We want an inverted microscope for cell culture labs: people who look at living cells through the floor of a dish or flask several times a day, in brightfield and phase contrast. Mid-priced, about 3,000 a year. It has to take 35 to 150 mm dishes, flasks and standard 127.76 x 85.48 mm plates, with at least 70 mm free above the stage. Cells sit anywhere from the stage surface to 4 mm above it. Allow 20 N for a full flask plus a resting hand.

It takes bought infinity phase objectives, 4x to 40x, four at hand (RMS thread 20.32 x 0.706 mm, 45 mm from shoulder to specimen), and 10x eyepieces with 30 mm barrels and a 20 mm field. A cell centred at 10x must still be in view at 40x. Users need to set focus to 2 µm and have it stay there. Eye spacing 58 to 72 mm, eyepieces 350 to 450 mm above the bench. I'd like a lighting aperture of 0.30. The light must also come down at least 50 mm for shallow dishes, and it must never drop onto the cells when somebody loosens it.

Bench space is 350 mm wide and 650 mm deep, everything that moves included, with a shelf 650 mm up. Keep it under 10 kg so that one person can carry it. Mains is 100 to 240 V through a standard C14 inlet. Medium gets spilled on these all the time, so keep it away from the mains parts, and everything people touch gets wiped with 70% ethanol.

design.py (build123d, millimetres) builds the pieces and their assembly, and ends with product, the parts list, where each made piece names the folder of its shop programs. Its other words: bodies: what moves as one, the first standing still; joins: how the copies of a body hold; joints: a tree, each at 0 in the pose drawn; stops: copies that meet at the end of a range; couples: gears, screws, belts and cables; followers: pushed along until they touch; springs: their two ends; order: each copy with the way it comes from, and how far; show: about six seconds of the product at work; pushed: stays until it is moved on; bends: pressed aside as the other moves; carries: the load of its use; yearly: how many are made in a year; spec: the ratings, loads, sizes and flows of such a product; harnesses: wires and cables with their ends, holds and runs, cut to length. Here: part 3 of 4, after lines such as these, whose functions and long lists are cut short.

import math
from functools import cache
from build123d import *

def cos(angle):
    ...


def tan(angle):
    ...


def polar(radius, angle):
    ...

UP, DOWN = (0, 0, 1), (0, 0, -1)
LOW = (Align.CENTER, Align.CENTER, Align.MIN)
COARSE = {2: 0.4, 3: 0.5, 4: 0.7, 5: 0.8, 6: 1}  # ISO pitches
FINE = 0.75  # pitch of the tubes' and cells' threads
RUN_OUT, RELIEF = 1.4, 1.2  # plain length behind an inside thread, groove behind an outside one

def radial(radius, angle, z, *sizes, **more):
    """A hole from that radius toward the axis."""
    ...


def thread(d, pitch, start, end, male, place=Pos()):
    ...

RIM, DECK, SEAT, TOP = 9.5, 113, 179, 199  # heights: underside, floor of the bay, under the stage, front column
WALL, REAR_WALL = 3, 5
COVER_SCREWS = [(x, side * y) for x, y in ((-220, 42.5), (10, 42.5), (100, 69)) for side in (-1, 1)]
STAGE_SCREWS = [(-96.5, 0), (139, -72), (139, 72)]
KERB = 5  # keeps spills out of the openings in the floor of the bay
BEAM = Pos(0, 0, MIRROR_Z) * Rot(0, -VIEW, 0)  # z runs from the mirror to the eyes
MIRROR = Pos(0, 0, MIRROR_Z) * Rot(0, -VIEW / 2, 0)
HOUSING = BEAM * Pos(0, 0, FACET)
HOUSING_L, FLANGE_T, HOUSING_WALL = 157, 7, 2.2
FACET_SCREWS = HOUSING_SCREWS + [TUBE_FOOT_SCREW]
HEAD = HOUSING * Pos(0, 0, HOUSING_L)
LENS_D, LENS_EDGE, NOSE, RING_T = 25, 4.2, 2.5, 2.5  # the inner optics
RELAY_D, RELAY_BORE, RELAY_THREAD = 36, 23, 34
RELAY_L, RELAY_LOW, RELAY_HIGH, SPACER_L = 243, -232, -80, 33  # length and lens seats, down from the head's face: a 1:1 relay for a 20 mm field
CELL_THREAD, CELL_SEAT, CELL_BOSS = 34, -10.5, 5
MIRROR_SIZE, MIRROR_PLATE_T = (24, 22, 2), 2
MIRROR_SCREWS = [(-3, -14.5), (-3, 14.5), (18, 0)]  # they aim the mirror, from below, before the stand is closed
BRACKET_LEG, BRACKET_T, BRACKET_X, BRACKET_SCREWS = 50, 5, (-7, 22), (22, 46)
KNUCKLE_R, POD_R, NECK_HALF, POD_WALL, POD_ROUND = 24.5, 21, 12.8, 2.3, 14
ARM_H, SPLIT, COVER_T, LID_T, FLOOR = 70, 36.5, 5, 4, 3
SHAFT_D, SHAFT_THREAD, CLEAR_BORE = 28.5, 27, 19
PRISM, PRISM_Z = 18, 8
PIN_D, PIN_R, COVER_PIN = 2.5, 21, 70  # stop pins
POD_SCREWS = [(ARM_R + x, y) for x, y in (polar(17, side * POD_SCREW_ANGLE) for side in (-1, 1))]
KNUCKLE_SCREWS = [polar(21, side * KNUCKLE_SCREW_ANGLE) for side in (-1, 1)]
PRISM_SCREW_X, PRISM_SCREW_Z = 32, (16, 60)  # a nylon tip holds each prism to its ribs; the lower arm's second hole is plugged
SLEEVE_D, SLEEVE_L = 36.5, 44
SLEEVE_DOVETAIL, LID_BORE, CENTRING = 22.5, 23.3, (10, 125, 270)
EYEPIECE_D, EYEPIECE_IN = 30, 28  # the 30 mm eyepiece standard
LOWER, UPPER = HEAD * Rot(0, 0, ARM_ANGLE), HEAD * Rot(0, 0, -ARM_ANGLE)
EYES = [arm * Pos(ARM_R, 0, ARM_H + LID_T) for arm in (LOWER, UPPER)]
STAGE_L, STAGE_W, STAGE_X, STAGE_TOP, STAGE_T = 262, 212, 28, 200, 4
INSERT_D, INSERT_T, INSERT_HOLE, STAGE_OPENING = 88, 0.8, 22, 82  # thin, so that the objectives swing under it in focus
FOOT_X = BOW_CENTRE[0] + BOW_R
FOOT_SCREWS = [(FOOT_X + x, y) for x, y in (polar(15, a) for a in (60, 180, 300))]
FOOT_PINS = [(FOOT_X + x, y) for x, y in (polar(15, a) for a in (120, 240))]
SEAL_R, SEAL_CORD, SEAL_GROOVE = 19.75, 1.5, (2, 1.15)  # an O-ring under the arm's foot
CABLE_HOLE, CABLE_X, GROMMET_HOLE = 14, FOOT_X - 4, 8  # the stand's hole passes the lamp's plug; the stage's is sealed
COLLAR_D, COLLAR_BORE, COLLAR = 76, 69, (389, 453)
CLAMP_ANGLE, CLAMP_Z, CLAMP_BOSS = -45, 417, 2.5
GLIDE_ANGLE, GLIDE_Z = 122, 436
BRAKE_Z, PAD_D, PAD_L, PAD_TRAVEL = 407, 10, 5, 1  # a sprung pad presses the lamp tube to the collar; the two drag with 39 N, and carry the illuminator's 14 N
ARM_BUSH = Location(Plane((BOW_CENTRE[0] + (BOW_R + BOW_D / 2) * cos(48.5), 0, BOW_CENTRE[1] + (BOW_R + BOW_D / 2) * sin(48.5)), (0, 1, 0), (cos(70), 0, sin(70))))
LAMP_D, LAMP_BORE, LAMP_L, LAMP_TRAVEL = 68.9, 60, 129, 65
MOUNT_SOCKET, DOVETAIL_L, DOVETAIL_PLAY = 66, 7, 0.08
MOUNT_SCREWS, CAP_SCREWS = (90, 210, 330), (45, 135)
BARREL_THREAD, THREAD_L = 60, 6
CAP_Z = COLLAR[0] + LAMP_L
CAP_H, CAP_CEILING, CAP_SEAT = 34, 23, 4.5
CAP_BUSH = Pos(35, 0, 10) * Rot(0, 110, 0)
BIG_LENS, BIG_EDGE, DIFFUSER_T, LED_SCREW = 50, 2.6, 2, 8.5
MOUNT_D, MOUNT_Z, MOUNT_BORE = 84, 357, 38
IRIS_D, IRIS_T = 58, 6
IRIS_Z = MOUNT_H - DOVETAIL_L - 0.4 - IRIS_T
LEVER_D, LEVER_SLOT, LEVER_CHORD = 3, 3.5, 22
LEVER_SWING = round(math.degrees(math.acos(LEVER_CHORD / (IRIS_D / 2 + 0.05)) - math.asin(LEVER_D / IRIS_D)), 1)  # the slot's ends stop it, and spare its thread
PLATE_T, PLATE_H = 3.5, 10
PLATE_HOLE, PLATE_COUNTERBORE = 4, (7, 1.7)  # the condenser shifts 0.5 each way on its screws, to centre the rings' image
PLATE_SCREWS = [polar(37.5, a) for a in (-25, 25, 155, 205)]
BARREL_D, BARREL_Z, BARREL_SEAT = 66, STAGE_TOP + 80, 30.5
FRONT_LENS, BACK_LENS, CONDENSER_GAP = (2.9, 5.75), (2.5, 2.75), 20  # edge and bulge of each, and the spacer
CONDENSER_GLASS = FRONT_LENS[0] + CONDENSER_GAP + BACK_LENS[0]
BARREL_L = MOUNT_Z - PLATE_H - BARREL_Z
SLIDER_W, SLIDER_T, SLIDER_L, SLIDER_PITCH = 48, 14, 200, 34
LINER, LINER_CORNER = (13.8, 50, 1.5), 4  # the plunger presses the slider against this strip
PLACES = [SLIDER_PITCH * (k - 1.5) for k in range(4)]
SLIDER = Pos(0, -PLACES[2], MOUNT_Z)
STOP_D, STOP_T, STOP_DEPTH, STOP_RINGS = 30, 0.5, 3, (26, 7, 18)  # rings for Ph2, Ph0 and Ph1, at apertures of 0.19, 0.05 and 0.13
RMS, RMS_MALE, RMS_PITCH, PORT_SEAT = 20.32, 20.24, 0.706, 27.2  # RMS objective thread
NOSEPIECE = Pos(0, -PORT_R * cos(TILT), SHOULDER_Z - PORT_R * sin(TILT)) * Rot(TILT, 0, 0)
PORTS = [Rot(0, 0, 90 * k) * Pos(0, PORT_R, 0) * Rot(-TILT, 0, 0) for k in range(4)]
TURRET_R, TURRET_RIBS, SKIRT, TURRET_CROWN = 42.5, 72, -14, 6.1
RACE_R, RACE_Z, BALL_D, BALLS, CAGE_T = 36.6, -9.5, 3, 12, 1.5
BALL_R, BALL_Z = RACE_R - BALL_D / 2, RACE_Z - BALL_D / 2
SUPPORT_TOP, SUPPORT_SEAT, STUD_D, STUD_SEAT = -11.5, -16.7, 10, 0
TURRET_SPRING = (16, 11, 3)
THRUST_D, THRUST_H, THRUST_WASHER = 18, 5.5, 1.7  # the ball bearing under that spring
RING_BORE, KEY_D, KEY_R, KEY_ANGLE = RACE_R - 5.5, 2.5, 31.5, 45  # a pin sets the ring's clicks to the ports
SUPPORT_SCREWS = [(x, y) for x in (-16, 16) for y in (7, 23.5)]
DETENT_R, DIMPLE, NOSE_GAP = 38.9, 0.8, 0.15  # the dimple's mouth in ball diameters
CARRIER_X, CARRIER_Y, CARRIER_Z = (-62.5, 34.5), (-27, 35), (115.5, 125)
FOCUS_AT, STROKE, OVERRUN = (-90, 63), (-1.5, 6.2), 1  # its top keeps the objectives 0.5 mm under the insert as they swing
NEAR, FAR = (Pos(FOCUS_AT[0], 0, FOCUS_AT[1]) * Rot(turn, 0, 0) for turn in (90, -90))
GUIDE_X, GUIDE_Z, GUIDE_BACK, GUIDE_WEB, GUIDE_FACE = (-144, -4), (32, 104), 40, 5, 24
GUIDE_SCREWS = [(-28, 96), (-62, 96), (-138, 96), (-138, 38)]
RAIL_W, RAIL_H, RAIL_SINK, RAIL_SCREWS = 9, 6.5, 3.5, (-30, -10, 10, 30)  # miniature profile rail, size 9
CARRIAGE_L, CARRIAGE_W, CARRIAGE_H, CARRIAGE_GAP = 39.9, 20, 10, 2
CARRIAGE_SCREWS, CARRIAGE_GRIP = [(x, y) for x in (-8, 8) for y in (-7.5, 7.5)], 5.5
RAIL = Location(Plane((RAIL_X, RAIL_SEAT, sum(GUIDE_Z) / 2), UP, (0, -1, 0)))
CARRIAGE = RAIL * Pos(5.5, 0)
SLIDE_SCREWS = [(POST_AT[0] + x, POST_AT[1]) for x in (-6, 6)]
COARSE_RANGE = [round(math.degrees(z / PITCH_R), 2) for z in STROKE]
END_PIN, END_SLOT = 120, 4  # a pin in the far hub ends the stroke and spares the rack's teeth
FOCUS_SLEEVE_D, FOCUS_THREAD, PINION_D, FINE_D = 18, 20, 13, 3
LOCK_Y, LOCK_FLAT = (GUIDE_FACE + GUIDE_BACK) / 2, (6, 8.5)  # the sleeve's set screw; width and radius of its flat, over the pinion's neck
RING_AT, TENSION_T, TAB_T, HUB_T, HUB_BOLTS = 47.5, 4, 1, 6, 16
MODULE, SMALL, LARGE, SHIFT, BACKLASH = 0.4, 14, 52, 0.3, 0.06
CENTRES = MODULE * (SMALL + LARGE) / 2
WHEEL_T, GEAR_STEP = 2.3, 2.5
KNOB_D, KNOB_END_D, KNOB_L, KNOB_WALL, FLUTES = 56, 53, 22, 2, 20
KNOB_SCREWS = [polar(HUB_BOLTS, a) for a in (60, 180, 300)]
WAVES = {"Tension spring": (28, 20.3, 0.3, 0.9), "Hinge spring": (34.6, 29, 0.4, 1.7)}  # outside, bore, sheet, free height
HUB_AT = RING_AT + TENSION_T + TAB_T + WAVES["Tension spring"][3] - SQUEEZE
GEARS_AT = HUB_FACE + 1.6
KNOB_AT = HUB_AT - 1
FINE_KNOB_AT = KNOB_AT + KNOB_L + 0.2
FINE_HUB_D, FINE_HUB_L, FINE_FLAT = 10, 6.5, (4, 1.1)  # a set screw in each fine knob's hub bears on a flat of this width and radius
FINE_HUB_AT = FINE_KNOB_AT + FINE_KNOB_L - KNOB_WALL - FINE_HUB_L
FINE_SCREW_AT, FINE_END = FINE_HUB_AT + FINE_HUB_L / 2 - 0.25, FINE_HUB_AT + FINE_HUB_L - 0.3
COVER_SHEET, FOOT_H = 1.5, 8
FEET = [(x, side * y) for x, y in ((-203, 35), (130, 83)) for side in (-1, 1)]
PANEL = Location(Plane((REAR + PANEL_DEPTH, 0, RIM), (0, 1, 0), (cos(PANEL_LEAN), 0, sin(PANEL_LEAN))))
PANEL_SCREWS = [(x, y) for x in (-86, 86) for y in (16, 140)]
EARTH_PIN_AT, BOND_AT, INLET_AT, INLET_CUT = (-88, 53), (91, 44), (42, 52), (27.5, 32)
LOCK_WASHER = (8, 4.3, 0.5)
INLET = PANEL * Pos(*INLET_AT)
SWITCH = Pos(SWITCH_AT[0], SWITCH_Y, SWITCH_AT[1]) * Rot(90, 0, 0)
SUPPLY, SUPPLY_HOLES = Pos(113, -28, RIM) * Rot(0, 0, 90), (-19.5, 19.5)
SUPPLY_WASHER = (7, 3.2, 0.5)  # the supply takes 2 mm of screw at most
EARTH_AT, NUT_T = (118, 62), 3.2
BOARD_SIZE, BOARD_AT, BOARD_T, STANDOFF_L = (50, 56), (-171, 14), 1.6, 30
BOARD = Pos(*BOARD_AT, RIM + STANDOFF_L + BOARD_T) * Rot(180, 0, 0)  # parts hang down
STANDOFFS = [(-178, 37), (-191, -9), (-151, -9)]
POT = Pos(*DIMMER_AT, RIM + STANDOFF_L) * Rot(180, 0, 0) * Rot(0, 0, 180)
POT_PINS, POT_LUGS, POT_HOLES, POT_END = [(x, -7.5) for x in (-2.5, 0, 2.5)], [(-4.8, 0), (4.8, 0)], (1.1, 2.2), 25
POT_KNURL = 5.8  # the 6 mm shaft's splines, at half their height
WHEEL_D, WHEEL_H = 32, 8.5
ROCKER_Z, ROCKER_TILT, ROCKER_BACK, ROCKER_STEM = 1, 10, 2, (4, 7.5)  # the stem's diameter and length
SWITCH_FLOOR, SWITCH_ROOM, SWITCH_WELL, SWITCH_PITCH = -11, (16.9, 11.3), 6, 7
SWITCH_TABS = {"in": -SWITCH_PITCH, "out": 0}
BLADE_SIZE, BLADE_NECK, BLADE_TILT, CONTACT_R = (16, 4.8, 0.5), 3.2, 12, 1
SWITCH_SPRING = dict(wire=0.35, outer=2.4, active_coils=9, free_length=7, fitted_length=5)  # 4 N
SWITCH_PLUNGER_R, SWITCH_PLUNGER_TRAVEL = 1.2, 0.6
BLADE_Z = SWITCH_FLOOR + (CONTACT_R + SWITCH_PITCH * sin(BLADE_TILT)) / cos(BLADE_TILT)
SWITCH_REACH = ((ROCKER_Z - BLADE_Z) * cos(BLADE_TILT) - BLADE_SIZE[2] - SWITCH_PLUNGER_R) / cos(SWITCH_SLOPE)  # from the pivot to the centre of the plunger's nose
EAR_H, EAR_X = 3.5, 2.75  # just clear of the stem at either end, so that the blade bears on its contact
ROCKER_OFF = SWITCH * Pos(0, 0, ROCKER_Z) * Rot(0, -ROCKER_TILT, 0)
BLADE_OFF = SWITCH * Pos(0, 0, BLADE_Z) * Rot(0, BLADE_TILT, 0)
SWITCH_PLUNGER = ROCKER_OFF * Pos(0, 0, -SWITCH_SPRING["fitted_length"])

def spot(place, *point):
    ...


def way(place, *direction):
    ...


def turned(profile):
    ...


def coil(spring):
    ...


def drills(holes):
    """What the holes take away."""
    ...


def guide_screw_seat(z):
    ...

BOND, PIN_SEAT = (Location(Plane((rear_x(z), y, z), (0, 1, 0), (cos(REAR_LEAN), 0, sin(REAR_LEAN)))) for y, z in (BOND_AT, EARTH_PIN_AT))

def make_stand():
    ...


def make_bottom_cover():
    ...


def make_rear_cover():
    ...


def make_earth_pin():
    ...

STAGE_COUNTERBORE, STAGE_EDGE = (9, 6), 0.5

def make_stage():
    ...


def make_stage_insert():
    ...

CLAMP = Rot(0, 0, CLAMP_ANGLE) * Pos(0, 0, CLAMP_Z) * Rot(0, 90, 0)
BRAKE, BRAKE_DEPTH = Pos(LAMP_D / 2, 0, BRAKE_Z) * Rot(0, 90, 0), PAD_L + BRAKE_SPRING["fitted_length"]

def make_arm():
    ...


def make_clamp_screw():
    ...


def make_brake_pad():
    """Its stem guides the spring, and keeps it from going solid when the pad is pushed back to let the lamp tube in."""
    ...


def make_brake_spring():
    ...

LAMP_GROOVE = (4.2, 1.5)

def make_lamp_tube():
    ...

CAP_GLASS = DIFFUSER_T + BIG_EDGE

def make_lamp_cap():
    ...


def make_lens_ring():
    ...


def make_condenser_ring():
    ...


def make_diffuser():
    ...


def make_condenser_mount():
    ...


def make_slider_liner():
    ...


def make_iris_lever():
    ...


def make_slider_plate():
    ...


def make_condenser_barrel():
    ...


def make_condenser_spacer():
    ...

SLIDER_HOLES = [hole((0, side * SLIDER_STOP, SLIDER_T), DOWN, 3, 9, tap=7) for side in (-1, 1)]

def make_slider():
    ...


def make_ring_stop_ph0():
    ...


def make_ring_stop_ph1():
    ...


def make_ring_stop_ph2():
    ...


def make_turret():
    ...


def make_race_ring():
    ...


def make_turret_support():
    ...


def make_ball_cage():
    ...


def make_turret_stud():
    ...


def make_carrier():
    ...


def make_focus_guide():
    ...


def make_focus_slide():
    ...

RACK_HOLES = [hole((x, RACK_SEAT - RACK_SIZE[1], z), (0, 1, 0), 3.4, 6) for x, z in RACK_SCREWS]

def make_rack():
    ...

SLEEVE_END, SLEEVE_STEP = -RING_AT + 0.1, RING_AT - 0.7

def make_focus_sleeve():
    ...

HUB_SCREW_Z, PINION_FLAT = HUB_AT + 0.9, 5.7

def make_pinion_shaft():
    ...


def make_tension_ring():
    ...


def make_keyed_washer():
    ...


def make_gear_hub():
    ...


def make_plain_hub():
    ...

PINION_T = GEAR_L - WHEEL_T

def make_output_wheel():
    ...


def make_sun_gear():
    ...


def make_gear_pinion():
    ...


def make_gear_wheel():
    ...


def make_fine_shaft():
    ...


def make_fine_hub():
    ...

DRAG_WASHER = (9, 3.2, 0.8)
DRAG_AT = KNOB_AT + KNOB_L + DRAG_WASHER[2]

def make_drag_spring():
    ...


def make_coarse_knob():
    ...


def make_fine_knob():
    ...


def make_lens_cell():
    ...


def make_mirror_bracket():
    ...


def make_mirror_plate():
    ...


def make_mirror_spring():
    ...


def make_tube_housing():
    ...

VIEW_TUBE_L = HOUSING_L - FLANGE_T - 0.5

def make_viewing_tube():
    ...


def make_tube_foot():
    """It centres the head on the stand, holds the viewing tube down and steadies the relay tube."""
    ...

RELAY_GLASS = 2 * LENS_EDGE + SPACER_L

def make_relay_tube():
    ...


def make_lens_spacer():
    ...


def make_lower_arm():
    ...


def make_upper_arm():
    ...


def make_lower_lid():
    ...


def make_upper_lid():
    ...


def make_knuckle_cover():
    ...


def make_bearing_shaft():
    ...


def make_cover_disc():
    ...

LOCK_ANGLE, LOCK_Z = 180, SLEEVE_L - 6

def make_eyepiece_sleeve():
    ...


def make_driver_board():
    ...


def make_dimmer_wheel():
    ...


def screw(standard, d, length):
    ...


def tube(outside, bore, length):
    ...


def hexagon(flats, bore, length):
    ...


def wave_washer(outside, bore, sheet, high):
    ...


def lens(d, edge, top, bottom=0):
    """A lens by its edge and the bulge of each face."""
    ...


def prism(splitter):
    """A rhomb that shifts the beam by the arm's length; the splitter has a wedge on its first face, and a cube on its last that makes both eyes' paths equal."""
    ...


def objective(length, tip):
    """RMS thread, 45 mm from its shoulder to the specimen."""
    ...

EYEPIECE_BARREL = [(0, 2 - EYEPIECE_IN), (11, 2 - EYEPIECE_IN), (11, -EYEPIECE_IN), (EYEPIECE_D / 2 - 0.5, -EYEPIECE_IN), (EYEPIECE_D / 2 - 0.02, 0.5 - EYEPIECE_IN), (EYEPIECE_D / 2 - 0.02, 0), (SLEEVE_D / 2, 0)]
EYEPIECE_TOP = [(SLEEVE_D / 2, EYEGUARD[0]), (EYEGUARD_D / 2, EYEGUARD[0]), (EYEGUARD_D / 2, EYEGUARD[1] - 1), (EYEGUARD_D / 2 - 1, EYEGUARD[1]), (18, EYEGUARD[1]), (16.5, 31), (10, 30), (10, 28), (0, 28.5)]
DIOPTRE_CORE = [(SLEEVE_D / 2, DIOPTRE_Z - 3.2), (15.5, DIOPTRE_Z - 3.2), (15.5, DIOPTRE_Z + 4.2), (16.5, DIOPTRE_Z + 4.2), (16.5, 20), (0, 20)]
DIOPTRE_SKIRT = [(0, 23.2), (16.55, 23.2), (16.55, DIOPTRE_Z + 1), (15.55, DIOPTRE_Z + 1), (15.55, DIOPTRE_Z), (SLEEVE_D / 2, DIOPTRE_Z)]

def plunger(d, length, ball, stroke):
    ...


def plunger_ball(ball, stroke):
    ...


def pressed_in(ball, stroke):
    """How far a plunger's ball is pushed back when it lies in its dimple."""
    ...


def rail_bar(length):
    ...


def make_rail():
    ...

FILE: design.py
def make_carriage():
    with BuildPart() as carriage:
        with Locations((0, 0, CARRIAGE_GAP)):
            Box(CARRIAGE_L, CARRIAGE_W, CARRIAGE_H - CARRIAGE_GAP, align=LOW)
        add(rail_bar(CARRIAGE_L), mode=Mode.SUBTRACT)
        with Locations(*[(x, y, CARRIAGE_H) for x, y in CARRIAGE_SCREWS]):
            Hole(1.5, 3)
    return carriage.part


def make_iris_ring():
    return turned([(18, 0), (IRIS_D / 2 - 0.3, 0), (IRIS_D / 2, 0.3), (IRIS_D / 2, IRIS_T), (18, IRIS_T), (18, IRIS_T - 1), (22.1, IRIS_T - 1), (22.1, 1), (18, 1)]) - Pos(-LEVER_CHORD - 3, 0, IRIS_T / 2) * Box(22, IRIS_D, LEVER_SLOT)


def make_iris_control():
    with BuildPart() as ring:
        add(turned([(16, 1.2), (22, 1.2), (22, IRIS_T - 1.2), (16, IRIS_T - 1.2)]))
        add(drills([radial(22, 180, IRIS_T / 2, 2, 4.5)]), mode=Mode.SUBTRACT)
    return ring.part


def make_led_module():
    with BuildPart() as led:
        Cylinder(12.5, 1.6, align=LOW)
        Box(5, 5, 2.6, align=LOW)
        with Locations((0, 0, 2.6)):
            Sphere(2.2, arc_size1=0, align=LOW)
        with Locations((0, -LED_SCREW), (0, LED_SCREW)):
            Hole(1.7)
    return led.part


def make_switch_housing():
    with BuildPart() as housing:
        Box(21, 15, 2, align=LOW)
        fillet(housing.edges().filter_by(Axis.Z), 1)
        with Locations((0, 0, -12.5)):
            Box(18.9, 12.7, 12.5, align=LOW)
        with BuildSketch(Plane.XZ):  # snaps
            Polygon((9.4, -0.8), (9.65, -0.8), (9.7, -2.9), (10.2, -3.1), (9.4, -8), align=None)
            mirror(about=Plane.YZ)
        extrude(amount=2.9, both=True)
        with BuildSketch(Plane.XZ):  # the rocker's back stops on these two slopes
            half, ridge = SWITCH_ROOM[0] / 2, ROCKER_Z - ROCKER_BACK / cos(ROCKER_TILT)
            Polygon((0, ridge), (half, ridge - half * tan(ROCKER_TILT)), (half, 2), (0, 2), align=None)
            mirror(about=Plane.YZ)
        extrude(amount=SWITCH_ROOM[1] / 2, both=True, mode=Mode.SUBTRACT)
        with Locations((0, 0, SWITCH_FLOOR)):
            Box(SWITCH_ROOM[0], SWITCH_WELL, -SWITCH_FLOOR, align=LOW, mode=Mode.SUBTRACT)
        with Locations(Pos(0, 0, ROCKER_Z) * Rot(90, 0, 0)):
            Cylinder(0.65, 12.2, mode=Mode.SUBTRACT)
        with Locations(*[(x, 0, -20) for x in SWITCH_TABS.values()]):
            Box(0.8, 4.8, 7.5, align=LOW)
        with BuildSketch(Plane.XZ):  # the middle terminal's knife edge
            Polygon((-0.6, SWITCH_FLOOR), (0.6, SWITCH_FLOOR), (0, BLADE_Z), align=None)
        extrude(amount=SWITCH_WELL / 2, both=True)
        with Locations((0, 0, SWITCH_FLOOR)):
            with GridLocations(1, SWITCH_WELL, 1, 2):  # ribs that stand in the blade's notches
                Box(0.8, SWITCH_WELL - BLADE_NECK - 0.2, 3.3, align=LOW)
            with GridLocations(2 * SWITCH_PITCH, 1, 2, 1):  # the live contact, and the blade's insulated rest
                Sphere(CONTACT_R)
    return housing.part


def make_switch_rocker():
    with BuildPart() as rocker:
        with BuildSketch(Plane.XZ):
            Circle(8.3)
            Polygon((0, 1.3), (8.3, 2.8), (8.3, -ROCKER_BACK), (-8.3, -ROCKER_BACK), (-8.3, 2.8), align=None, mode=Mode.INTERSECT)
        extrude(amount=5.5, both=True)
        Cylinder(0.6, 12.1, rotation=(90, 0, 0))
        with Locations((0, 0, -ROCKER_STEM[1])):
            Cylinder(ROCKER_STEM[0] / 2, ROCKER_STEM[1], align=LOW)
            Cylinder(SWITCH_PLUNGER_R + 0.05, ROCKER_STEM[1], align=LOW, mode=Mode.SUBTRACT)
    return rocker.part


def make_switch_plunger():
    shank = SWITCH_REACH - SWITCH_SPRING["fitted_length"]
    with BuildPart() as pin:
        with Locations((0, 0, -shank)):
            Cylinder(SWITCH_PLUNGER_R, shank, align=LOW)
            Sphere(SWITCH_PLUNGER_R)
    return pin.part


def make_switch_blade():
    with BuildPart() as blade:
        Box(*BLADE_SIZE, align=LOW)
        with GridLocations(1, BLADE_SIZE[1], 1, 2):
            Box(1.2, BLADE_SIZE[1] - BLADE_NECK, BLADE_SIZE[2], align=LOW, mode=Mode.SUBTRACT)
        with GridLocations(2 * EAR_X + BLADE_SIZE[2], 1, 2, 1):  # by these ears the rocker's stem tears a stuck contact open
            Box(BLADE_SIZE[2], 2, EAR_H, align=LOW)
    return blade.part


INLET_TABS = {"L": (-7, 3), "N": (7, 3), "PE": (0, 7)}


def make_inlet():
    with BuildPart() as inlet:
        with BuildSketch():
            RectangleRounded(31, 36, 2)
        extrude(amount=3)
        with BuildSketch():
            RectangleRounded(INLET_CUT[0] - 0.4, INLET_CUT[1] - 0.4, 2.3)
        extrude(amount=-24)
        with BuildSketch(Plane.XZ):  # snaps
            Polygon((13.25, -2.1), (14.5, -2.1), (13.25, -9), align=None)
            mirror(about=Plane.YZ)
        extrude(amount=4, both=True)
        with BuildSketch(Plane.XY.offset(3)):
            Polygon((-12.3, -3.3), (12.3, -3.3), (12.3, 8.3), (7.3, 13.3), (-7.3, 13.3), (-12.3, 8.3), align=None)
        extrude(amount=-16.5, mode=Mode.SUBTRACT)
        with BuildSketch(Plane.XY.offset(3)):  # fuse drawer
            with Locations((0, -10.2)):
                Rectangle(24, 8)
                Rectangle(23, 7, mode=Mode.SUBTRACT)
        extrude(amount=-1.5, mode=Mode.SUBTRACT)
        for pole, (x, y) in INLET_TABS.items():
            with Locations((x, y, -14)):
                Box(2, 4, 15.5 if pole == "PE" else 12.5, align=LOW)  # earth makes first
        with Locations(*[(x, y, -32) for x, y in INLET_TABS.values()]):
            Box(0.8, 6.3, 8, align=LOW)
    return inlet.part


TERMINALS = {name: (24.25, -18.7 + 7.62 * k) for k, name in enumerate(("L", "N", "PE", "V-", "V+"))}


def make_power_supply():
    with BuildPart() as supply:
        Box(62.5, 51, 1.5, align=LOW)
        with Locations((-7, 0)):
            Box(48.5, 51, 28, align=LOW)
        with Locations((23.25, TERMINALS["PE"][1])):
            Box(12, 39.6, 15, align=LOW)
            with GridLocations(1, 7.62, 1, 6):
                Box(12, 1.5, 23, align=LOW)
        with Locations(*TERMINALS.values()):
            Cylinder(2.6, 17.5, align=LOW)
        with Locations((-7, 0, 28)):
            with GridLocations(8, 8, 4, 4):
                Cylinder(2.5, 2, mode=Mode.SUBTRACT)
        with Locations(*[(x, 0) for x in SUPPLY_HOLES]):
            Cylinder(1.5, 3, align=LOW, mode=Mode.SUBTRACT)
    return supply.part


def make_potentiometer():
    with BuildPart() as body:
        with Locations((0, -0.3)):
            Box(9.5, 10.6, 10, align=LOW)
        with Locations((0, -5.5, 4.2)):
            Box(8.5, 4.5, 1.6, align=LOW)
        with Locations(*[(x, y, -3.5) for x, y in POT_PINS]):
            Box(0.9, 0.5, 8.5, align=LOW)
        with Locations(*[(x, y, -3.5) for x, y in POT_LUGS]):
            Box(0.8, 1.8, 13.5, align=LOW)
        Cylinder(3.5, 15, align=LOW)
        with Locations((0, 0, 8)):
            Cylinder(3.06, 10, align=LOW, mode=Mode.SUBTRACT)
    return body.part


def make_potentiometer_shaft():
    return turned([(0, 8.2), (3, 8.2), (3, POT_END - 7), (POT_KNURL / 2, POT_END - 7), (POT_KNURL / 2, POT_END), (0, POT_END)])


def snap_bush(d, panel):
    r = d / 2
    return turned([(r - 1, -panel - 2.5), (r - 0.2, -panel - 2.5), (r + 0.4, -panel - 0.1), (r - 0.1, -panel - 0.1), (r - 0.1, 0), (r + 1.5, 0), (r + 1.5, 1), (r - 1, 1)])


def grommet(d, bore, panel):
    r = d / 2
    return turned([(bore / 2, -panel - 2.5), (r - 0.5, -panel - 2.5), (r + 0.7, -panel), (r, -panel), (r, 0), (r + 1.5, 0), (r + 1.5, 1.5), (bore / 2, 1.5)])


NYLON_TIP, TIP_OUT = (1.5, 0, 1.55), 0.75


def tipped_screw(length):
    return Pos(0, 0, length) * screw("ISO4026", 3, length - TIP_OUT) - tube(*NYLON_TIP)


FOOT = [(1.65, 0), (7.5, 0), (6.4, 1 - FOOT_H), (5.6, -FOOT_H), (3.4, -FOOT_H), (3.4, -2.2), (1.65, -2.2)]
DISH = [(0, 0), (43.3, 0), (44, 14.5), (43.1, 14.5), (42.5, 1), (0, 1)]  # base of a 90 mm dish
CLINCH_NUT = [(1.5, -0.9), (2.1, -0.9), (2.1, 0), (3.15, 0), (3.15, 1.5), (1.5, 1.5)]
SCREWS = {
    "Stage screw": ("ISO4762", 5, 25), "Arm screw": ("ISO4762", 5, 14), "Housing screw": ("ISO4762", 5, 12), "Guide screw": ("ISO7380", 4, 12), "Rack screw": ("ISO4762", 3, 10),
    "Bracket screw": ("ISO7380", 4, 12), "Carrier screw": ("ISO10642", 4, 12), "Support screw": ("ISO10642", 3, 10), "Plate screw": ("ISO7380", 3, 8), "Lid screw": ("ISO10642", 2, 10),
    "Knob screw": ("ISO4762", 3, 20), "Slider stop": ("ISO4762", 3, 6), "Cover screw": ("ISO7380", 3, 8), "Foot screw": ("ISO7380", 3, 6), "Board screw": ("ISO7380", 3, 6),
    "LED screw": ("ISO7380", 3, 6), "Supply screw": ("ISO7380", 3, 4), "Panel screw": ("ISO7380", 3, 14), "Short panel screw": ("ISO7380", 3, 10), "Earth screw": ("ISO7380", 4, 6),
    "Rail screw": ("ISO4762", 3, 8), "Carriage screw": ("ISO4762", 3, 8), "Mirror screw": ("ISO4762", 3, 12),
    "Sleeve set screw": ("ISO4026", 6, 16), "Hub set screw": ("ISO4026", 4, 10), "Fine set screw": ("ISO4026", 3, 4), "Cap set screw": ("ISO4026", 3, 5), "Mount set screw": ("ISO4026", 3, 5),
    "Lamp guide screw": ("ISO4026", 4, 5), "Iris set screw": ("ISO4026", 3, 10), "Eyepiece set screw": ("ISO4026", 3, 3), "Arm plug": ("ISO4026", 3, 3), "Lid set screw": ("ISO4026", 2, 8),
}
FLIP = Rot(180, 0, 0)
CAP = Pos(0, 0, CAP_Z)
DRAG = Rot(0, 0, -GLIDE_ANGLE) * Pos(LAMP_D / 2, 0, GLIDE_Z) * Rot(0, 90, 0)
IRIS = Pos(0, 0, MOUNT_Z + IRIS_Z)
IRIS_OPEN = IRIS * Rot(0, 0, LEVER_SWING)
CONDENSER = Pos(0, 0, BARREL_Z + BARREL_SEAT - CONDENSER_GLASS)
MIRROR_PLATE = MIRROR * Pos(0, 0, -MIRROR_SIZE[2] - MIRROR_PLATE_T)
TURRET_PLUNGER = NOSEPIECE * Pos(0, DETENT_R, SKIRT - NOSE_GAP)
SLIDER_PLUNGER = Pos(SLIDER_W / 2 + NOSE_GAP, 0, MOUNT_Z + SLIDER_T / 2) * Rot(0, -90, 0)


def outward(angle, radius, z):
    """A place on a radius, with its z pointing away from the axis."""
    return Rot(0, 0, angle) * Pos(radius, 0, z) * Rot(0, 90, 0)


def on_dovetail(d, name, angle):
    """The place of a set screw whose tip bears on a ring dovetail."""
    _, size, length = SCREWS[name]
    return outward(angle, d / 2 - 0.27 * size + length, -size)


def facing(side, x, y, z):
    """A place with its z toward +y or -y."""
    return Pos(x, y, z) * Rot(-90 * side, 0, 0)


if __name__ == "__main__":
    s = {name: screw(*size) for name, size in SCREWS.items()}
    wave = {name: wave_washer(*size) for name, size in WAVES.items()}
    gear_pinion, gear_wheel, gears = make_gear_pinion(), make_gear_wheel(), [NEAR * Pos(x, 0, GEARS_AT + 0.1 + k * GEAR_STEP) for k, x in ((2, CENTRES), (1, 0), (0, CENTRES))]
    coarse_knob, fine_knob, lens_ring, condenser_ring = make_coarse_knob(), make_fine_knob(), make_lens_ring(), make_condenser_ring()
    bearing_shaft, eyepiece_sleeve, achromat = make_bearing_shaft(), make_eyepiece_sleeve(), lens(LENS_D, LENS_EDGE, 0.5, 0.3)
    hinges, under = [LOWER, UPPER * Pos(0, 0, SPLIT)], RIM - COVER_SHEET
    lid_screws = [LOWER * Pos(x, y, SPLIT - 0.1) for x, y in KNUCKLE_SCREWS] + [arm * Pos(x, y, ARM_H + LID_T) for arm, places in ((LOWER, POD_SCREWS), (UPPER, POD_SCREWS + KNUCKLE_SCREWS)) for x, y in places]
    prism_screws = [arm * facing(side, PRISM_SCREW_X, side * PRISM / 2, z) for arm, side, z in zip((LOWER, UPPER), (-1, 1), PRISM_SCREW_Z)]
    assembly = Compound(children=[
        Pos() * make_stand(),  # Stand-1
        Pos(0, 0, under) * make_bottom_cover(),  # Bottom cover-1
        *[Pos(x, y, under) * FLIP * s["Cover screw"] for x, y in COVER_SCREWS],  # Cover screw
        *[Pos(x, y, RIM) * turned(CLINCH_NUT) for x, y in FEET],  # Clinch nut
        *[Pos(x, y, under) * turned(FOOT) for x, y in FEET],  # Foot
        *[Pos(x, y, under - 2.2) * FLIP * s["Foot screw"] for x, y in FEET],  # Foot screw
        PANEL * make_rear_cover(),  # Rear cover-1
        *[PANEL * Pos(x, y) * s["Panel screw"] for x, y in PANEL_SCREWS[::2]],  # Panel screw
        *[PANEL * Pos(x, y) * s["Short panel screw"] for x, y in PANEL_SCREWS[1::2]],  # Short panel screw
        *[place * tube(*LOCK_WASHER) for place in (BOND, PIN_SEAT, Pos(*EARTH_AT, RIM + NUT_T + 1.6))],  # Earth washer
        BOND * Pos(0, 0, 1.3) * s["Earth screw"],  # Earth screw-1
        PIN_SEAT * Pos(0, 0, LOCK_WASHER[2]) * make_earth_pin(),  # Earth pin-1
        INLET * make_inlet(),  # Mains inlet-1
        SWITCH * make_switch_housing(),  # Switch housing-1
        ROCKER_OFF * make_switch_rocker(),  # Switch rocker-1
        SWITCH_PLUNGER * coil(SWITCH_SPRING),  # Switch spring-1
        SWITCH_PLUNGER * make_switch_plunger(),  # Switch plunger-1
        BLADE_OFF * make_switch_blade(),  # Switch blade-1
        SUPPLY * make_power_supply(),  # Power supply-1
        *[SUPPLY * Pos(x, 0, -COVER_SHEET) * FLIP * tube(*SUPPLY_WASHER) for x in SUPPLY_HOLES],  # Supply washer
        *[SUPPLY * Pos(x, 0, -COVER_SHEET - SUPPLY_WASHER[2]) * FLIP * s["Supply screw"] for x in SUPPLY_HOLES],  # Supply screw
        Pos(*EARTH_AT, under) * tube(4, 0, 12),  # Earth stud-1
        *[Pos(*EARTH_AT, RIM + z) * hexagon(7, 4, NUT_T) for z in (0, NUT_T + 1.6 + LOCK_WASHER[2])],  # Earth nut
        *[Pos(x, y, RIM) * hexagon(5.5, 3, STANDOFF_L) for x, y in STANDOFFS],  # Standoff
        *[place * s["Board screw"] for place in [Pos(x, y, under) * FLIP for x, y in STANDOFFS] + [Pos(x, y, BOARD.position.Z) for x, y in STANDOFFS]],  # Board screw
        BOARD * make_driver_board(),  # Driver board-1
        POT * make_potentiometer(),  # Potentiometer-1
        POT * make_potentiometer_shaft(),  # Potentiometer shaft-1
        POT * Pos(0, 0, POT_END - WHEEL_H + 1.5) * make_dimmer_wheel(),  # Dimmer wheel-1
        Pos() * make_stage(),  # Stage-1
        *[Pos(x, y, STAGE_TOP - STAGE_COUNTERBORE[1]) * s["Stage screw"] for x, y in STAGE_SCREWS],  # Stage screw
        Pos(0, 0, STAGE_TOP - INSERT_T) * make_stage_insert(),  # Stage insert-1
        Pos(0, 0, STAGE_TOP) * turned(DISH),  # Dish-1
        Pos() * make_arm(),  # Arm-1
        *[Pos(x, y, STAGE_TOP - STAGE_T) * FLIP * s["Arm screw"] for x, y in FOOT_SCREWS],  # Arm screw
        *[Pos(x, y, STAGE_TOP - STAGE_T) * tube(3, 0, 10) for x, y in FOOT_PINS],  # Arm pin
        Pos(FOOT_X, 0, STAGE_TOP + SEAL_GROOVE[1] / 2) * Torus(SEAL_R, SEAL_CORD / 2),  # Arm seal-1
        BRAKE * make_brake_pad(),  # Brake pad-1
        BRAKE * Pos(0, 0, PAD_L) * make_brake_spring(),  # Brake spring-1
        CLAMP * Pos(0, 0, LAMP_D / 2) * make_clamp_screw(),  # Clamp screw-1
        outward(GLIDE_ANGLE, LAMP_D / 2 - LAMP_GROOVE[1] + 5.2, GLIDE_Z) * s["Lamp guide screw"],  # Lamp guide screw-1
        DRAG * tipped_screw(4),  # Drag screw-1
        DRAG * tube(*NYLON_TIP),  # Drag tip-1
        Pos(CABLE_X, 0, SEAT) * snap_bush(CABLE_HOLE, WALL),  # Stand grommet-1
        Pos(FOOT_X, 0, STAGE_TOP) * grommet(GROMMET_HOLE, 3.3, STAGE_T),  # Stage grommet-1
        ARM_BUSH * Pos(0, 0, -5) * tube(5.95, 4.4, 5.5),  # Cable bush-1
        CAP * CAP_BUSH * Pos(0, 0, -6.5) * tube(6.5, 3.3, 8),  # Cable sleeve-1
        Pos(0, 0, COLLAR[0]) * make_lamp_tube(),  # Lamp tube-1
        CAP * make_lamp_cap(),  # Lamp cap-1
        *[CAP * on_dovetail(LAMP_BORE - DOVETAIL_PLAY, "Cap set screw", angle) * s["Cap set screw"] for angle in CAP_SCREWS],  # Cap set screw
        CAP * Pos(0, 0, CAP_CEILING) * FLIP * make_led_module(),  # LED module-1
        *[CAP * Pos(0, y, CAP_CEILING - 1.6) * FLIP * s["LED screw"] for y in (-LED_SCREW, LED_SCREW)],  # LED screw
        CAP * Pos(0, 0, CAP_SEAT - DIFFUSER_T) * make_diffuser(),  # Diffuser-1
        CAP * Pos(0, 0, CAP_SEAT - DIFFUSER_T) * FLIP * lens(BIG_LENS, BIG_EDGE, 18.4),  # Collector lens-1
        *[place * FLIP * condenser_ring for place in (CAP * Pos(0, 0, CAP_SEAT - CAP_GLASS), CONDENSER)],  # Condenser ring
        Pos(0, 0, MOUNT_Z) * make_condenser_mount(),  # Condenser mount-1
        *[Pos(0, 0, COLLAR[0]) * on_dovetail(MOUNT_SOCKET - DOVETAIL_PLAY, "Mount set screw", angle) * s["Mount set screw"] for angle in MOUNT_SCREWS],  # Mount set screw
        outward(180, SLIDER_W / 2, MOUNT_Z + LINER[0] / 2) * make_slider_liner(),  # Slider liner-1

        IRIS * make_iris_ring(),  # Iris ring-1
        IRIS_OPEN * make_iris_control(),  # Iris control-1
        IRIS_OPEN * outward(180, 22, IRIS_T / 2) * make_iris_lever(),  # Iris lever-1
        IRIS * outward(0, IRIS_D / 2 + 10, IRIS_T / 2) * s["Iris set screw"],  # Iris set screw-1
        Pos(0, 0, MOUNT_Z) * make_slider_plate(),  # Slider plate-1
        *[Pos(x, y, MOUNT_Z - PLATE_T + PLATE_COUNTERBORE[1]) * FLIP * s["Plate screw"] for x, y in PLATE_SCREWS],  # Plate screw
        Pos(0, 0, BARREL_Z) * make_condenser_barrel(),  # Condenser barrel-1
        CONDENSER * lens(BIG_LENS, *FRONT_LENS),  # Condenser lens-1
        CONDENSER * Pos(0, 0, FRONT_LENS[0]) * make_condenser_spacer(),  # Condenser spacer-1
        CONDENSER * Pos(0, 0, CONDENSER_GLASS) * FLIP * lens(BIG_LENS, *BACK_LENS),  # Condenser back lens-1
        SLIDER * make_slider(),  # Slider-1
        SLIDER * Pos(0, PLACES[3], SLIDER_T - STOP_DEPTH) * make_ring_stop_ph0(),  # Ring stop Ph0-1
        SLIDER * Pos(0, PLACES[2], SLIDER_T - STOP_DEPTH) * make_ring_stop_ph1(),  # Ring stop Ph1-1
        SLIDER * Pos(0, PLACES[1], SLIDER_T - STOP_DEPTH) * make_ring_stop_ph2(),  # Ring stop Ph2-1
        *[SLIDER * Pos(*h["at"]) * s["Slider stop"] for h in SLIDER_HOLES],  # Slider stop
        SLIDER_PLUNGER * plunger(4, 9, 2.5, 0.8),  # Slider plunger-1
        SLIDER_PLUNGER * Pos(0, 0, -pressed_in(2.5, 0.8)) * plunger_ball(2.5, 0.8),  # Slider plunger ball-1
        Pos() * make_carrier(),  # Carrier-1
        *[Pos(x, y, CARRIER_Z[1]) * s["Carrier screw"] for x, y in SLIDE_SCREWS],  # Carrier screw
        NOSEPIECE * make_turret_support(),  # Turret support-1
        *[NOSEPIECE * Pos(x, y, SUPPORT_TOP) * s["Support screw"] for x, y in SUPPORT_SCREWS],  # Support screw
        NOSEPIECE * Pos(0, 0, SUPPORT_TOP) * make_ball_cage(),  # Ball cage-1
        *[NOSEPIECE * Pos(*polar(BALL_R, 360 * k / BALLS), BALL_Z) * Sphere(BALL_D / 2) for k in range(BALLS)],  # Ball
        NOSEPIECE * make_turret(),  # Turret-1
        NOSEPIECE * make_race_ring(),  # Race ring-1
        NOSEPIECE * Pos(*polar(KEY_R, KEY_ANGLE), RACE_Z) * tube(KEY_D, 0, 6),  # Race pin-1
        NOSEPIECE * Pos(0, 0, STUD_SEAT - THRUST_H) * tube(THRUST_D, STUD_D + 0.2, THRUST_WASHER),  # Thrust washer-1
        NOSEPIECE * Pos(0, 0, STUD_SEAT) * FLIP * tube(THRUST_D - 0.2, STUD_D, THRUST_H - THRUST_WASHER),  # Thrust bearing-1
        NOSEPIECE * Pos(0, 0, STUD_SEAT) * tube(*TURRET_SPRING),  # Turret spring-1
        NOSEPIECE * make_turret_stud(),  # Turret stud-1
        TURRET_PLUNGER * plunger(5, 12, 3, 0.9),  # Turret plunger-1
        TURRET_PLUNGER * Pos(0, 0, -pressed_in(3, 0.9)) * plunger_ball(3, 0.9),  # Turret plunger ball-1
        NOSEPIECE * PORTS[0] * objective(37, 6),  # Objective 10x-1
        NOSEPIECE * PORTS[1] * objective(40, 3.5),  # Objective 40x-1
        NOSEPIECE * PORTS[2] * objective(39, 4),  # Objective 20x-1
        NOSEPIECE * PORTS[3] * objective(28, 7.5),  # Objective 4x-1
        Pos() * make_focus_guide(),  # Focus guide-1
        *[facing(1, x, guide_screw_seat(z), z) * s["Guide screw"] for x, z in GUIDE_SCREWS],  # Guide screw
        Pos() * make_focus_slide(),  # Focus slide-1
        RAIL * make_rail(),  # Rail-1
        *[RAIL * Pos(x, 0, RAIL_H - RAIL_SINK) * s["Rail screw"] for x in RAIL_SCREWS],  # Rail screw
        CARRIAGE * make_carriage(),  # Carriage-1
        *[CARRIAGE * Pos(x, y, CARRIAGE_H + CARRIAGE_GRIP) * s["Carriage screw"] for x, y in CARRIAGE_SCREWS],  # Carriage screw
        Pos() * make_rack(),  # Rack-1
        *[facing(-1, *h["at"]) * s["Rack screw"] for h in RACK_HOLES],  # Rack screw
        NEAR * make_focus_sleeve(),  # Focus sleeve-1
        Pos(FOCUS_AT[0], LOCK_Y, FOCUS_AT[1] - LOCK_FLAT[1] - 16) * FLIP * s["Sleeve set screw"],  # Sleeve set screw-1
        NEAR * Pos(0, 0, RING_AT) * make_tension_ring(),  # Tension ring-1
        NEAR * Pos(0, 0, RING_AT + TENSION_T) * make_keyed_washer(),  # Keyed washer-1
        NEAR * Pos(0, 0, RING_AT + TENSION_T + TAB_T) * wave["Tension spring"],  # Tension spring-1
        NEAR * Pos(0, 0, HUB_AT) * make_gear_hub(),  # Gear hub-1
        NEAR * Pos(CENTRES, 0, HUB_AT + 0.8) * tube(FINE_D, 0, 18),  # Planet pin-1
        NEAR * make_pinion_shaft(),  # Pinion shaft-1
        NEAR * Pos(0, 0, GEARS_AT) * Rot(0, 0, 180 / LARGE) * make_output_wheel(),  # Output wheel-1
        *[place * gear_pinion for place in gears],  # Gear pinion
        *[place * Pos(0, 0, PINION_T) * Rot(0, 0, 180 / LARGE) * gear_wheel for place in gears],  # Gear wheel
        NEAR * Pos(0, 0, GEARS_AT + 0.1 + 3 * GEAR_STEP) * make_sun_gear(),  # Sun gear-1
        NEAR * make_fine_shaft(),  # Fine shaft-1
        FAR * make_plain_hub(),  # Plain hub-1
        FAR * Pos(*polar(HUB_BOLTS, END_PIN), RING_AT - 4) * tube(3, 0, 12),  # End pin-1
        FAR * outward(0, PINION_FLAT + 10, HUB_SCREW_Z) * s["Hub set screw"],  # Hub set screw-1
        *[side * Pos(0, 0, KNOB_AT) * coarse_knob for side in (NEAR, FAR)],  # Coarse knob
        *[side * Pos(x, y, KNOB_AT + KNOB_L) * s["Knob screw"] for side in (NEAR, FAR) for x, y in KNOB_SCREWS],  # Knob screw
        NEAR * Pos(0, 0, KNOB_AT + KNOB_L) * tube(*DRAG_WASHER),  # Drag washer-1
        NEAR * Pos(0, 0, DRAG_AT) * make_drag_spring(),  # Drag spring-1
        *[side * Pos(0, 0, FINE_KNOB_AT) * fine_knob for side in (NEAR, FAR)],  # Fine knob
        *[side * Pos(0, 0, FINE_HUB_AT) * make_fine_hub() for side in (NEAR, FAR)],  # Fine hub
        *[side * outward(0, FINE_FLAT[1] + 4, FINE_SCREW_AT) * s["Fine set screw"] for side in (NEAR, FAR)],  # Fine set screw
        Pos(0, 0, DECK) * make_lens_cell(),  # Lens cell-1
        *[place * achromat for place in (Pos(0, 0, DECK + CELL_SEAT), HEAD * Pos(0, 0, RELAY_HIGH))],  # Achromat f200
        *[HEAD * Pos(0, 0, z) * FLIP * lens(LENS_D, LENS_EDGE, 0.9, 0.4) for z in (RELAY_LOW, RELAY_HIGH + RELAY_GLASS)],  # Achromat f150
        *[place * lens_ring for place in (Pos(0, 0, DECK + CELL_SEAT + LENS_EDGE), HEAD * Pos(0, 0, RELAY_LOW - LENS_EDGE) * FLIP, HEAD * Pos(0, 0, RELAY_HIGH + RELAY_GLASS))],  # Lens ring
        MIRROR * make_mirror_bracket(),  # Mirror bracket-1
        *[MIRROR * facing(-1, 0, GUIDE_FACE - BRACKET_T, z) * s["Bracket screw"] for z in BRACKET_SCREWS],  # Bracket screw
        MIRROR_PLATE * make_mirror_plate(),  # Mirror plate-1
        *[MIRROR_PLATE * Pos(x, y, MIRROR_PLATE_T) * make_mirror_spring() for x, y in MIRROR_SCREWS],  # Mirror spring
        *[MIRROR_PLATE * Pos(x, y) * FLIP * s["Mirror screw"] for x, y in MIRROR_SCREWS],  # Mirror screw
        MIRROR * Pos(0, 0, -MIRROR_SIZE[2] / 2) * Box(*MIRROR_SIZE),  # Mirror-1
        HOUSING * make_tube_housing(),  # Tube housing-1
        *[HOUSING * Pos(x, y, -WALL) * FLIP * s["Housing screw"] for x, y in FACET_SCREWS],  # Housing screw
        HEAD * Pos(0, 0, -FLANGE_T - VIEW_TUBE_L) * make_viewing_tube(),  # Viewing tube-1
        HOUSING * make_tube_foot(),  # Tube foot-1
        HEAD * make_relay_tube(),  # Relay tube-1
        HEAD * Pos(0, 0, RELAY_HIGH + LENS_EDGE) * make_lens_spacer(),  # Lens spacer-1
        LOWER * make_lower_arm(),  # Lower arm-1
        UPPER * make_upper_arm(),  # Upper arm-1
        LOWER * Pos(0, 0, SPLIT - COVER_T) * make_knuckle_cover(),  # Knuckle cover-1
        *[place * bearing_shaft for place in hinges],  # Bearing shaft
        *[place * Pos(0, 0, FLOOR) * wave["Hinge spring"] for place in hinges],  # Hinge spring
        *[place * Pos(0, 0, -4.6) * tube(PIN_D, 0, 6) for place in (HEAD * Pos(-PIN_R, 0), LOWER * Pos(*polar(PIN_R, COVER_PIN), SPLIT))],  # Stop pin
        hinges[0] * Pos(0, 0, PRISM_Z) * prism(True),  # Splitter prism-1
        hinges[1] * Pos(0, 0, PRISM_Z) * prism(False),  # Rhomb prism-1
        *[place * tipped_screw(8) for place in prism_screws],  # Prism set screw
        *[place * tube(*NYLON_TIP) for place in prism_screws],  # Prism screw tip
        LOWER * facing(-1, PRISM_SCREW_X, 1.5 - POD_R, PRISM_SCREW_Z[1]) * s["Arm plug"],  # Arm plug-1
        LOWER * Pos(0, 0, ARM_H) * make_lower_lid(),  # Lower lid-1
        UPPER * Pos(0, 0, ARM_H) * make_upper_lid(),  # Upper lid-1
        *[place * s["Lid screw"] for place in lid_screws],  # Lid screw
        UPPER * Pos(0, 0, ARM_H + LID_T) * make_cover_disc(),  # Cover disc-1
        *[eye * eyepiece_sleeve for eye in EYES],  # Eyepiece sleeve
        *[eye * on_dovetail(SLEEVE_DOVETAIL, "Lid set screw", angle) * s["Lid set screw"] for eye in EYES for angle in CENTRING],  # Lid set screw
        *[eye * outward(LOCK_ANGLE, EYEPIECE_D / 2 + 2.98, LOCK_Z) * s["Eyepiece set screw"] for eye in EYES],  # Eyepiece set screw
        EYES[1] * Pos(0, 0, SLEEVE_L) * turned(EYEPIECE_BARREL + EYEPIECE_TOP),  # Eyepiece-1
        EYES[0] * Pos(0, 0, SLEEVE_L) * turned(EYEPIECE_BARREL + DIOPTRE_CORE),  # Focusing eyepiece-1
        EYES[0] * Pos(0, 0, SLEEVE_L) * turned(DIOPTRE_SKIRT + EYEPIECE_TOP),  # Dioptre ring-1
    ])


# ---------------------------------------------------------------- product

WHITE, BLACK, MATT, ANODISED = "#eeece6 paint", "#1b1b1d plastic", "#232427 paint", "#18181a anodised"
CAST, BAR, BRASS, STAINLESS = "aluminium A380", "aluminium 6061-T6", "brass C360", "stainless steel 303"


def made(name, material, finish, *threads):
    return {name: {"folder": name.lower().replace(" ", "_"), "material": material, "finish": finish, **({"threads": list(threads)} if threads else {})}}


def bought(name, what, finish, **more):
    return {name: {"bought": what, "finish": finish, **more}}


def glass(name, what, grams):
    return bought(name, what, "clear", material="glass", grams=grams)


def tipped(name, tip, length):
    what = f"set screw with nylon tip M3 x {length}, socket 1.5"
    return {**bought(name, what, "blackened steel", material="steel", threads=[thread(3, COARSE[3], TIP_OUT, length, True)]), **bought(tip, what, "white nylon", material="nylon")}


def outside(d, root, tip, pitch=FINE):
    return thread(d, pitch, root + math.copysign(RELIEF, tip - root), tip, True)


def for_ring(d, mouth, seat, length):
    return thread(d + 2, FINE, mouth, seat + math.copysign(length + 2, mouth - seat), False)


def copies(name, first, last=None):
    return [f"{name}-{k}" for k in (range(first, last + 1) if last else range(1, first + 1))]


def one(*names):
    return [f"{name}-1" for name in names]


def put(names, toward=None, travel=40, *then):
    """A step of assembly: the way it comes from, and further moves from there outward."""
    step = {"put": [names] if isinstance(names, str) else names}
    if then:
        return {**step, "path": [tuple(travel * c for c in toward), *then]}
    return {**step, "from": toward, "travel": travel} if toward else step


def aside(step, names, rise):
    """That step, with those copies run along the focus rail."""
    return {**step, "aside": dict.fromkeys(names, (0, 0, rise))}


def hinge(name, on, moves, place, span=None, axis=UP, **more):
    return {"name": name, "type": "hinge", "on": on, "moves": moves, "at": spot(place, 0, 0, 0), "axis": way(place, *axis), **({"range": span} if span else {}), **more}


def slide(name, on, moves, place, span, axis=UP, **more):
    return {**hinge(name, on, moves, place, span, axis, **more), "type": "slide"}


TO_NEAR, TO_FAR, TO_REAR, TO_EYES = (0, -1, 0), (0, 1, 0), way(PANEL, *UP), way(BEAM, *UP)
TO_MIRROR, TURRET_UP, OUT_BELOW = way(BEAM, *DOWN), way(NOSEPIECE, *UP), (0, 0, -STAGE_TOP)
PLANET = NEAR * Pos(CENTRES, 0, GEARS_AT)
RATIO = (LARGE / SMALL) ** 4
FINE_RANGE = [round(angle * RATIO) for angle in COARSE_RANGE]
SLIDER_RANGE = (-SLIDER_PITCH, 2 * SLIDER_PITCH)
IRIS_RANGE, DIOPTRE_RANGE = (-2 * LEVER_SWING, 0), (-120, 120)
ROCKER_RANGE, BLADE_RANGE = (0, 2 * ROCKER_TILT), (0, 2 * BLADE_TILT)
OBJECTIVES = {"4x": 0.1, "10x": 0.22, "20x": 0.3, "40x": 0.5}
ROCKER, IRIS_UNIT = f"green unlit rocker switch 21 x 15, snap-in, sealed to IP65, 1-pole, 6 A at 12 V DC, 3 N (spring 2 N/mm, free length {SWITCH_SPRING['free_length']})", "iris diaphragm 58 x 6, 2 to 32 mm"
POT_UNIT, FOCUSING = "PCB potentiometer 9 mm, 10k linear, M7 bush, splined shaft 15", "focusing eyepiece 10x/20, 30 mm, with eyeguard"
BALL_GUIDE, THRUST = "profile rail and carriage miniature 9, long, 72 long, 2.55 kN, preloaded", "thrust ball bearing F10-18M, 10 x 18 x 5.5"
ON_RAIL = one("Carriage", "Focus slide", "Rack") + copies("Carriage screw", 4) + copies("Rack screw", 2)
BIG_PLUNGER, SMALL_PLUNGER = "ball plunger M5 x 12, slot, steel, 6 to 12 N", "ball plunger M4 x 9, slot, steel, 2 to 5 N"

PIECES = {
    **made("Stand", CAST, WHITE, thread(CELL_THREAD, FINE, DECK, DECK - CELL_BOSS, False), thread(4, COARSE[4], 0, -8.5, False, PIN_SEAT)),
    **made("Bottom cover", "galvanised steel DX51D", "zinc steel"),
    **made("Rear cover", "ABS V0", "#eeece6 plastic"),
    **made("Earth pin", BRASS, "nickel", outside(4, 0, -6.5, COARSE[4])),
    **made("Stage", CAST, MATT),
    **made("Stage insert", "stainless steel 304", "stainless steel"),
    **made("Arm", "aluminium A356", "#b9bcc2 paint", thread(5, COARSE[5], COLLAR_D / 2 + CLAMP_BOSS, LAMP_D / 2, False, CLAMP)),
    **made("Clamp screw", STAINLESS, "stainless steel", thread(5, COARSE[5], 0, 12, True)),
    **made("Brake pad", "acetal (POM)", BLACK),
    **made("Brake spring", "spring steel", "steel"),
    **made("Lamp tube", BAR, ANODISED),
    **made("Lamp cap", BAR, ANODISED, for_ring(BIG_LENS, -DOVETAIL_L, CAP_SEAT, CAP_GLASS)),
    **made("Diffuser", "soda-lime glass", "frosted glass"),
    **made("Condenser ring", BAR, ANODISED, thread(BIG_LENS + 2, FINE, NOSE, NOSE + RING_T, True)),
    **made("Condenser mount", BAR, ANODISED),
    **made("Slider liner", "PTFE", "white plastic"),
    **made("Iris lever", STAINLESS, "stainless steel", thread(2, COARSE[2], -3.5, -0.9, True)),
    **made("Slider plate", BAR, ANODISED, thread(BARREL_THREAD, FINE, -PLATE_H, THREAD_L - PLATE_H, False)),
    **made("Condenser barrel", BAR, ANODISED, outside(BARREL_THREAD, BARREL_L, BARREL_L + THREAD_L - 0.4), for_ring(BIG_LENS, 0, BARREL_SEAT, CONDENSER_GLASS)),
    **made("Condenser spacer", BAR, ANODISED),
    **made("Slider", BAR, ANODISED),
    **{name: piece for k in range(3) for name, piece in made(f"Ring stop Ph{k}", "steel DC01", "blackened steel").items()},
    **made("Carrier", CAST, WHITE),
    **made("Turret support", "case-hardening steel 16MnCr5", "blackened steel", thread(6, FINE, SUPPORT_TOP, SUPPORT_SEAT, False)),
    **made("Ball cage", "acetal (POM)", BLACK),
    **made("Turret", "aluminium 7075-T6", ANODISED, *[thread(RMS, RMS_PITCH, 0, -6, False, port) for port in PORTS]),
    **made("Race ring", "bearing steel 100Cr6", "steel"),
    **made("Turret stud", BRASS, "#1b1b1d paint", outside(6, SUPPORT_TOP, SUPPORT_SEAT + 0.2)),
    **made("Focus guide", "aluminium 6063-T6", "aluminium"),
    **made("Focus slide", BAR, "aluminium"),
    **made("Rack", BRASS, "brass"),
    **made("Focus sleeve", BRASS, "brass", thread(FOCUS_THREAD, FINE, SLEEVE_STEP, RING_AT + TENSION_T + 1, True)),
    **made("Tension ring", BAR, ANODISED, thread(FOCUS_THREAD, FINE, 0, TENSION_T, False)),
    **made("Keyed washer", "stainless steel 304", "stainless steel"),
    **made("Gear hub", BRASS, "brass"),
    **made("Pinion shaft", "free-cutting steel 11SMnPb30", "steel"),
    **made("Output wheel", "alloy steel 42CrMo4", "steel"),
    **made("Gear pinion", "alloy steel 42CrMo4", "steel"),
    **made("Gear wheel", BRASS, "brass"),
    **made("Drag spring", "spring steel", "steel"),
    **made("Sun gear", BRASS, "brass"),
    **made("Fine shaft", STAINLESS, "stainless steel"),
    **made("Plain hub", BAR, ANODISED),
    **made("Coarse knob", "ABS", BLACK),
    **made("Fine knob", "ABS", BLACK),
    **made("Fine hub", BRASS, "brass"),
    **made("Lens cell", BAR, ANODISED, outside(CELL_THREAD, 0, -CELL_BOSS), for_ring(LENS_D, KERB, CELL_SEAT, LENS_EDGE)),
    **made("Lens ring", BAR, ANODISED, thread(LENS_D + 2, FINE, NOSE, NOSE + RING_T, True)),
    **made("Mirror bracket", "aluminium 6063-T6", ANODISED),
    **made("Mirror plate", "aluminium 5052-H32", ANODISED),
    **made("Mirror spring", "spring steel", "steel"),
    **made("Tube housing", CAST, "#676d70 paint", thread(RELAY_THREAD, FINE, HOUSING_L, HOUSING_L - FLANGE_T, False)),
    **made("Viewing tube", "aluminium 6063-T6", WHITE),
    **made("Tube foot", BAR, "aluminium"),
    **made("Relay tube", BAR, ANODISED, outside(RELAY_THREAD, -FLANGE_T, 0), for_ring(LENS_D, 0, RELAY_HIGH, RELAY_GLASS), for_ring(LENS_D, -RELAY_L, RELAY_LOW, LENS_EDGE)),
    **made("Lens spacer", BAR, ANODISED),
    **made("Lower arm", CAST, WHITE),
    **made("Upper arm", CAST, WHITE),
    **made("Knuckle cover", BAR, WHITE, thread(SHAFT_THREAD, FINE, 0, COVER_T, False)),
    **made("Bearing shaft", BRASS, "brass", outside(SHAFT_THREAD, 0, 0.2 - COVER_T)),
    **made("Lower lid", "aluminium 5052-H32", WHITE),
    **made("Upper lid", "aluminium 5052-H32", WHITE),
    **made("Cover disc", "ABS", BLACK),
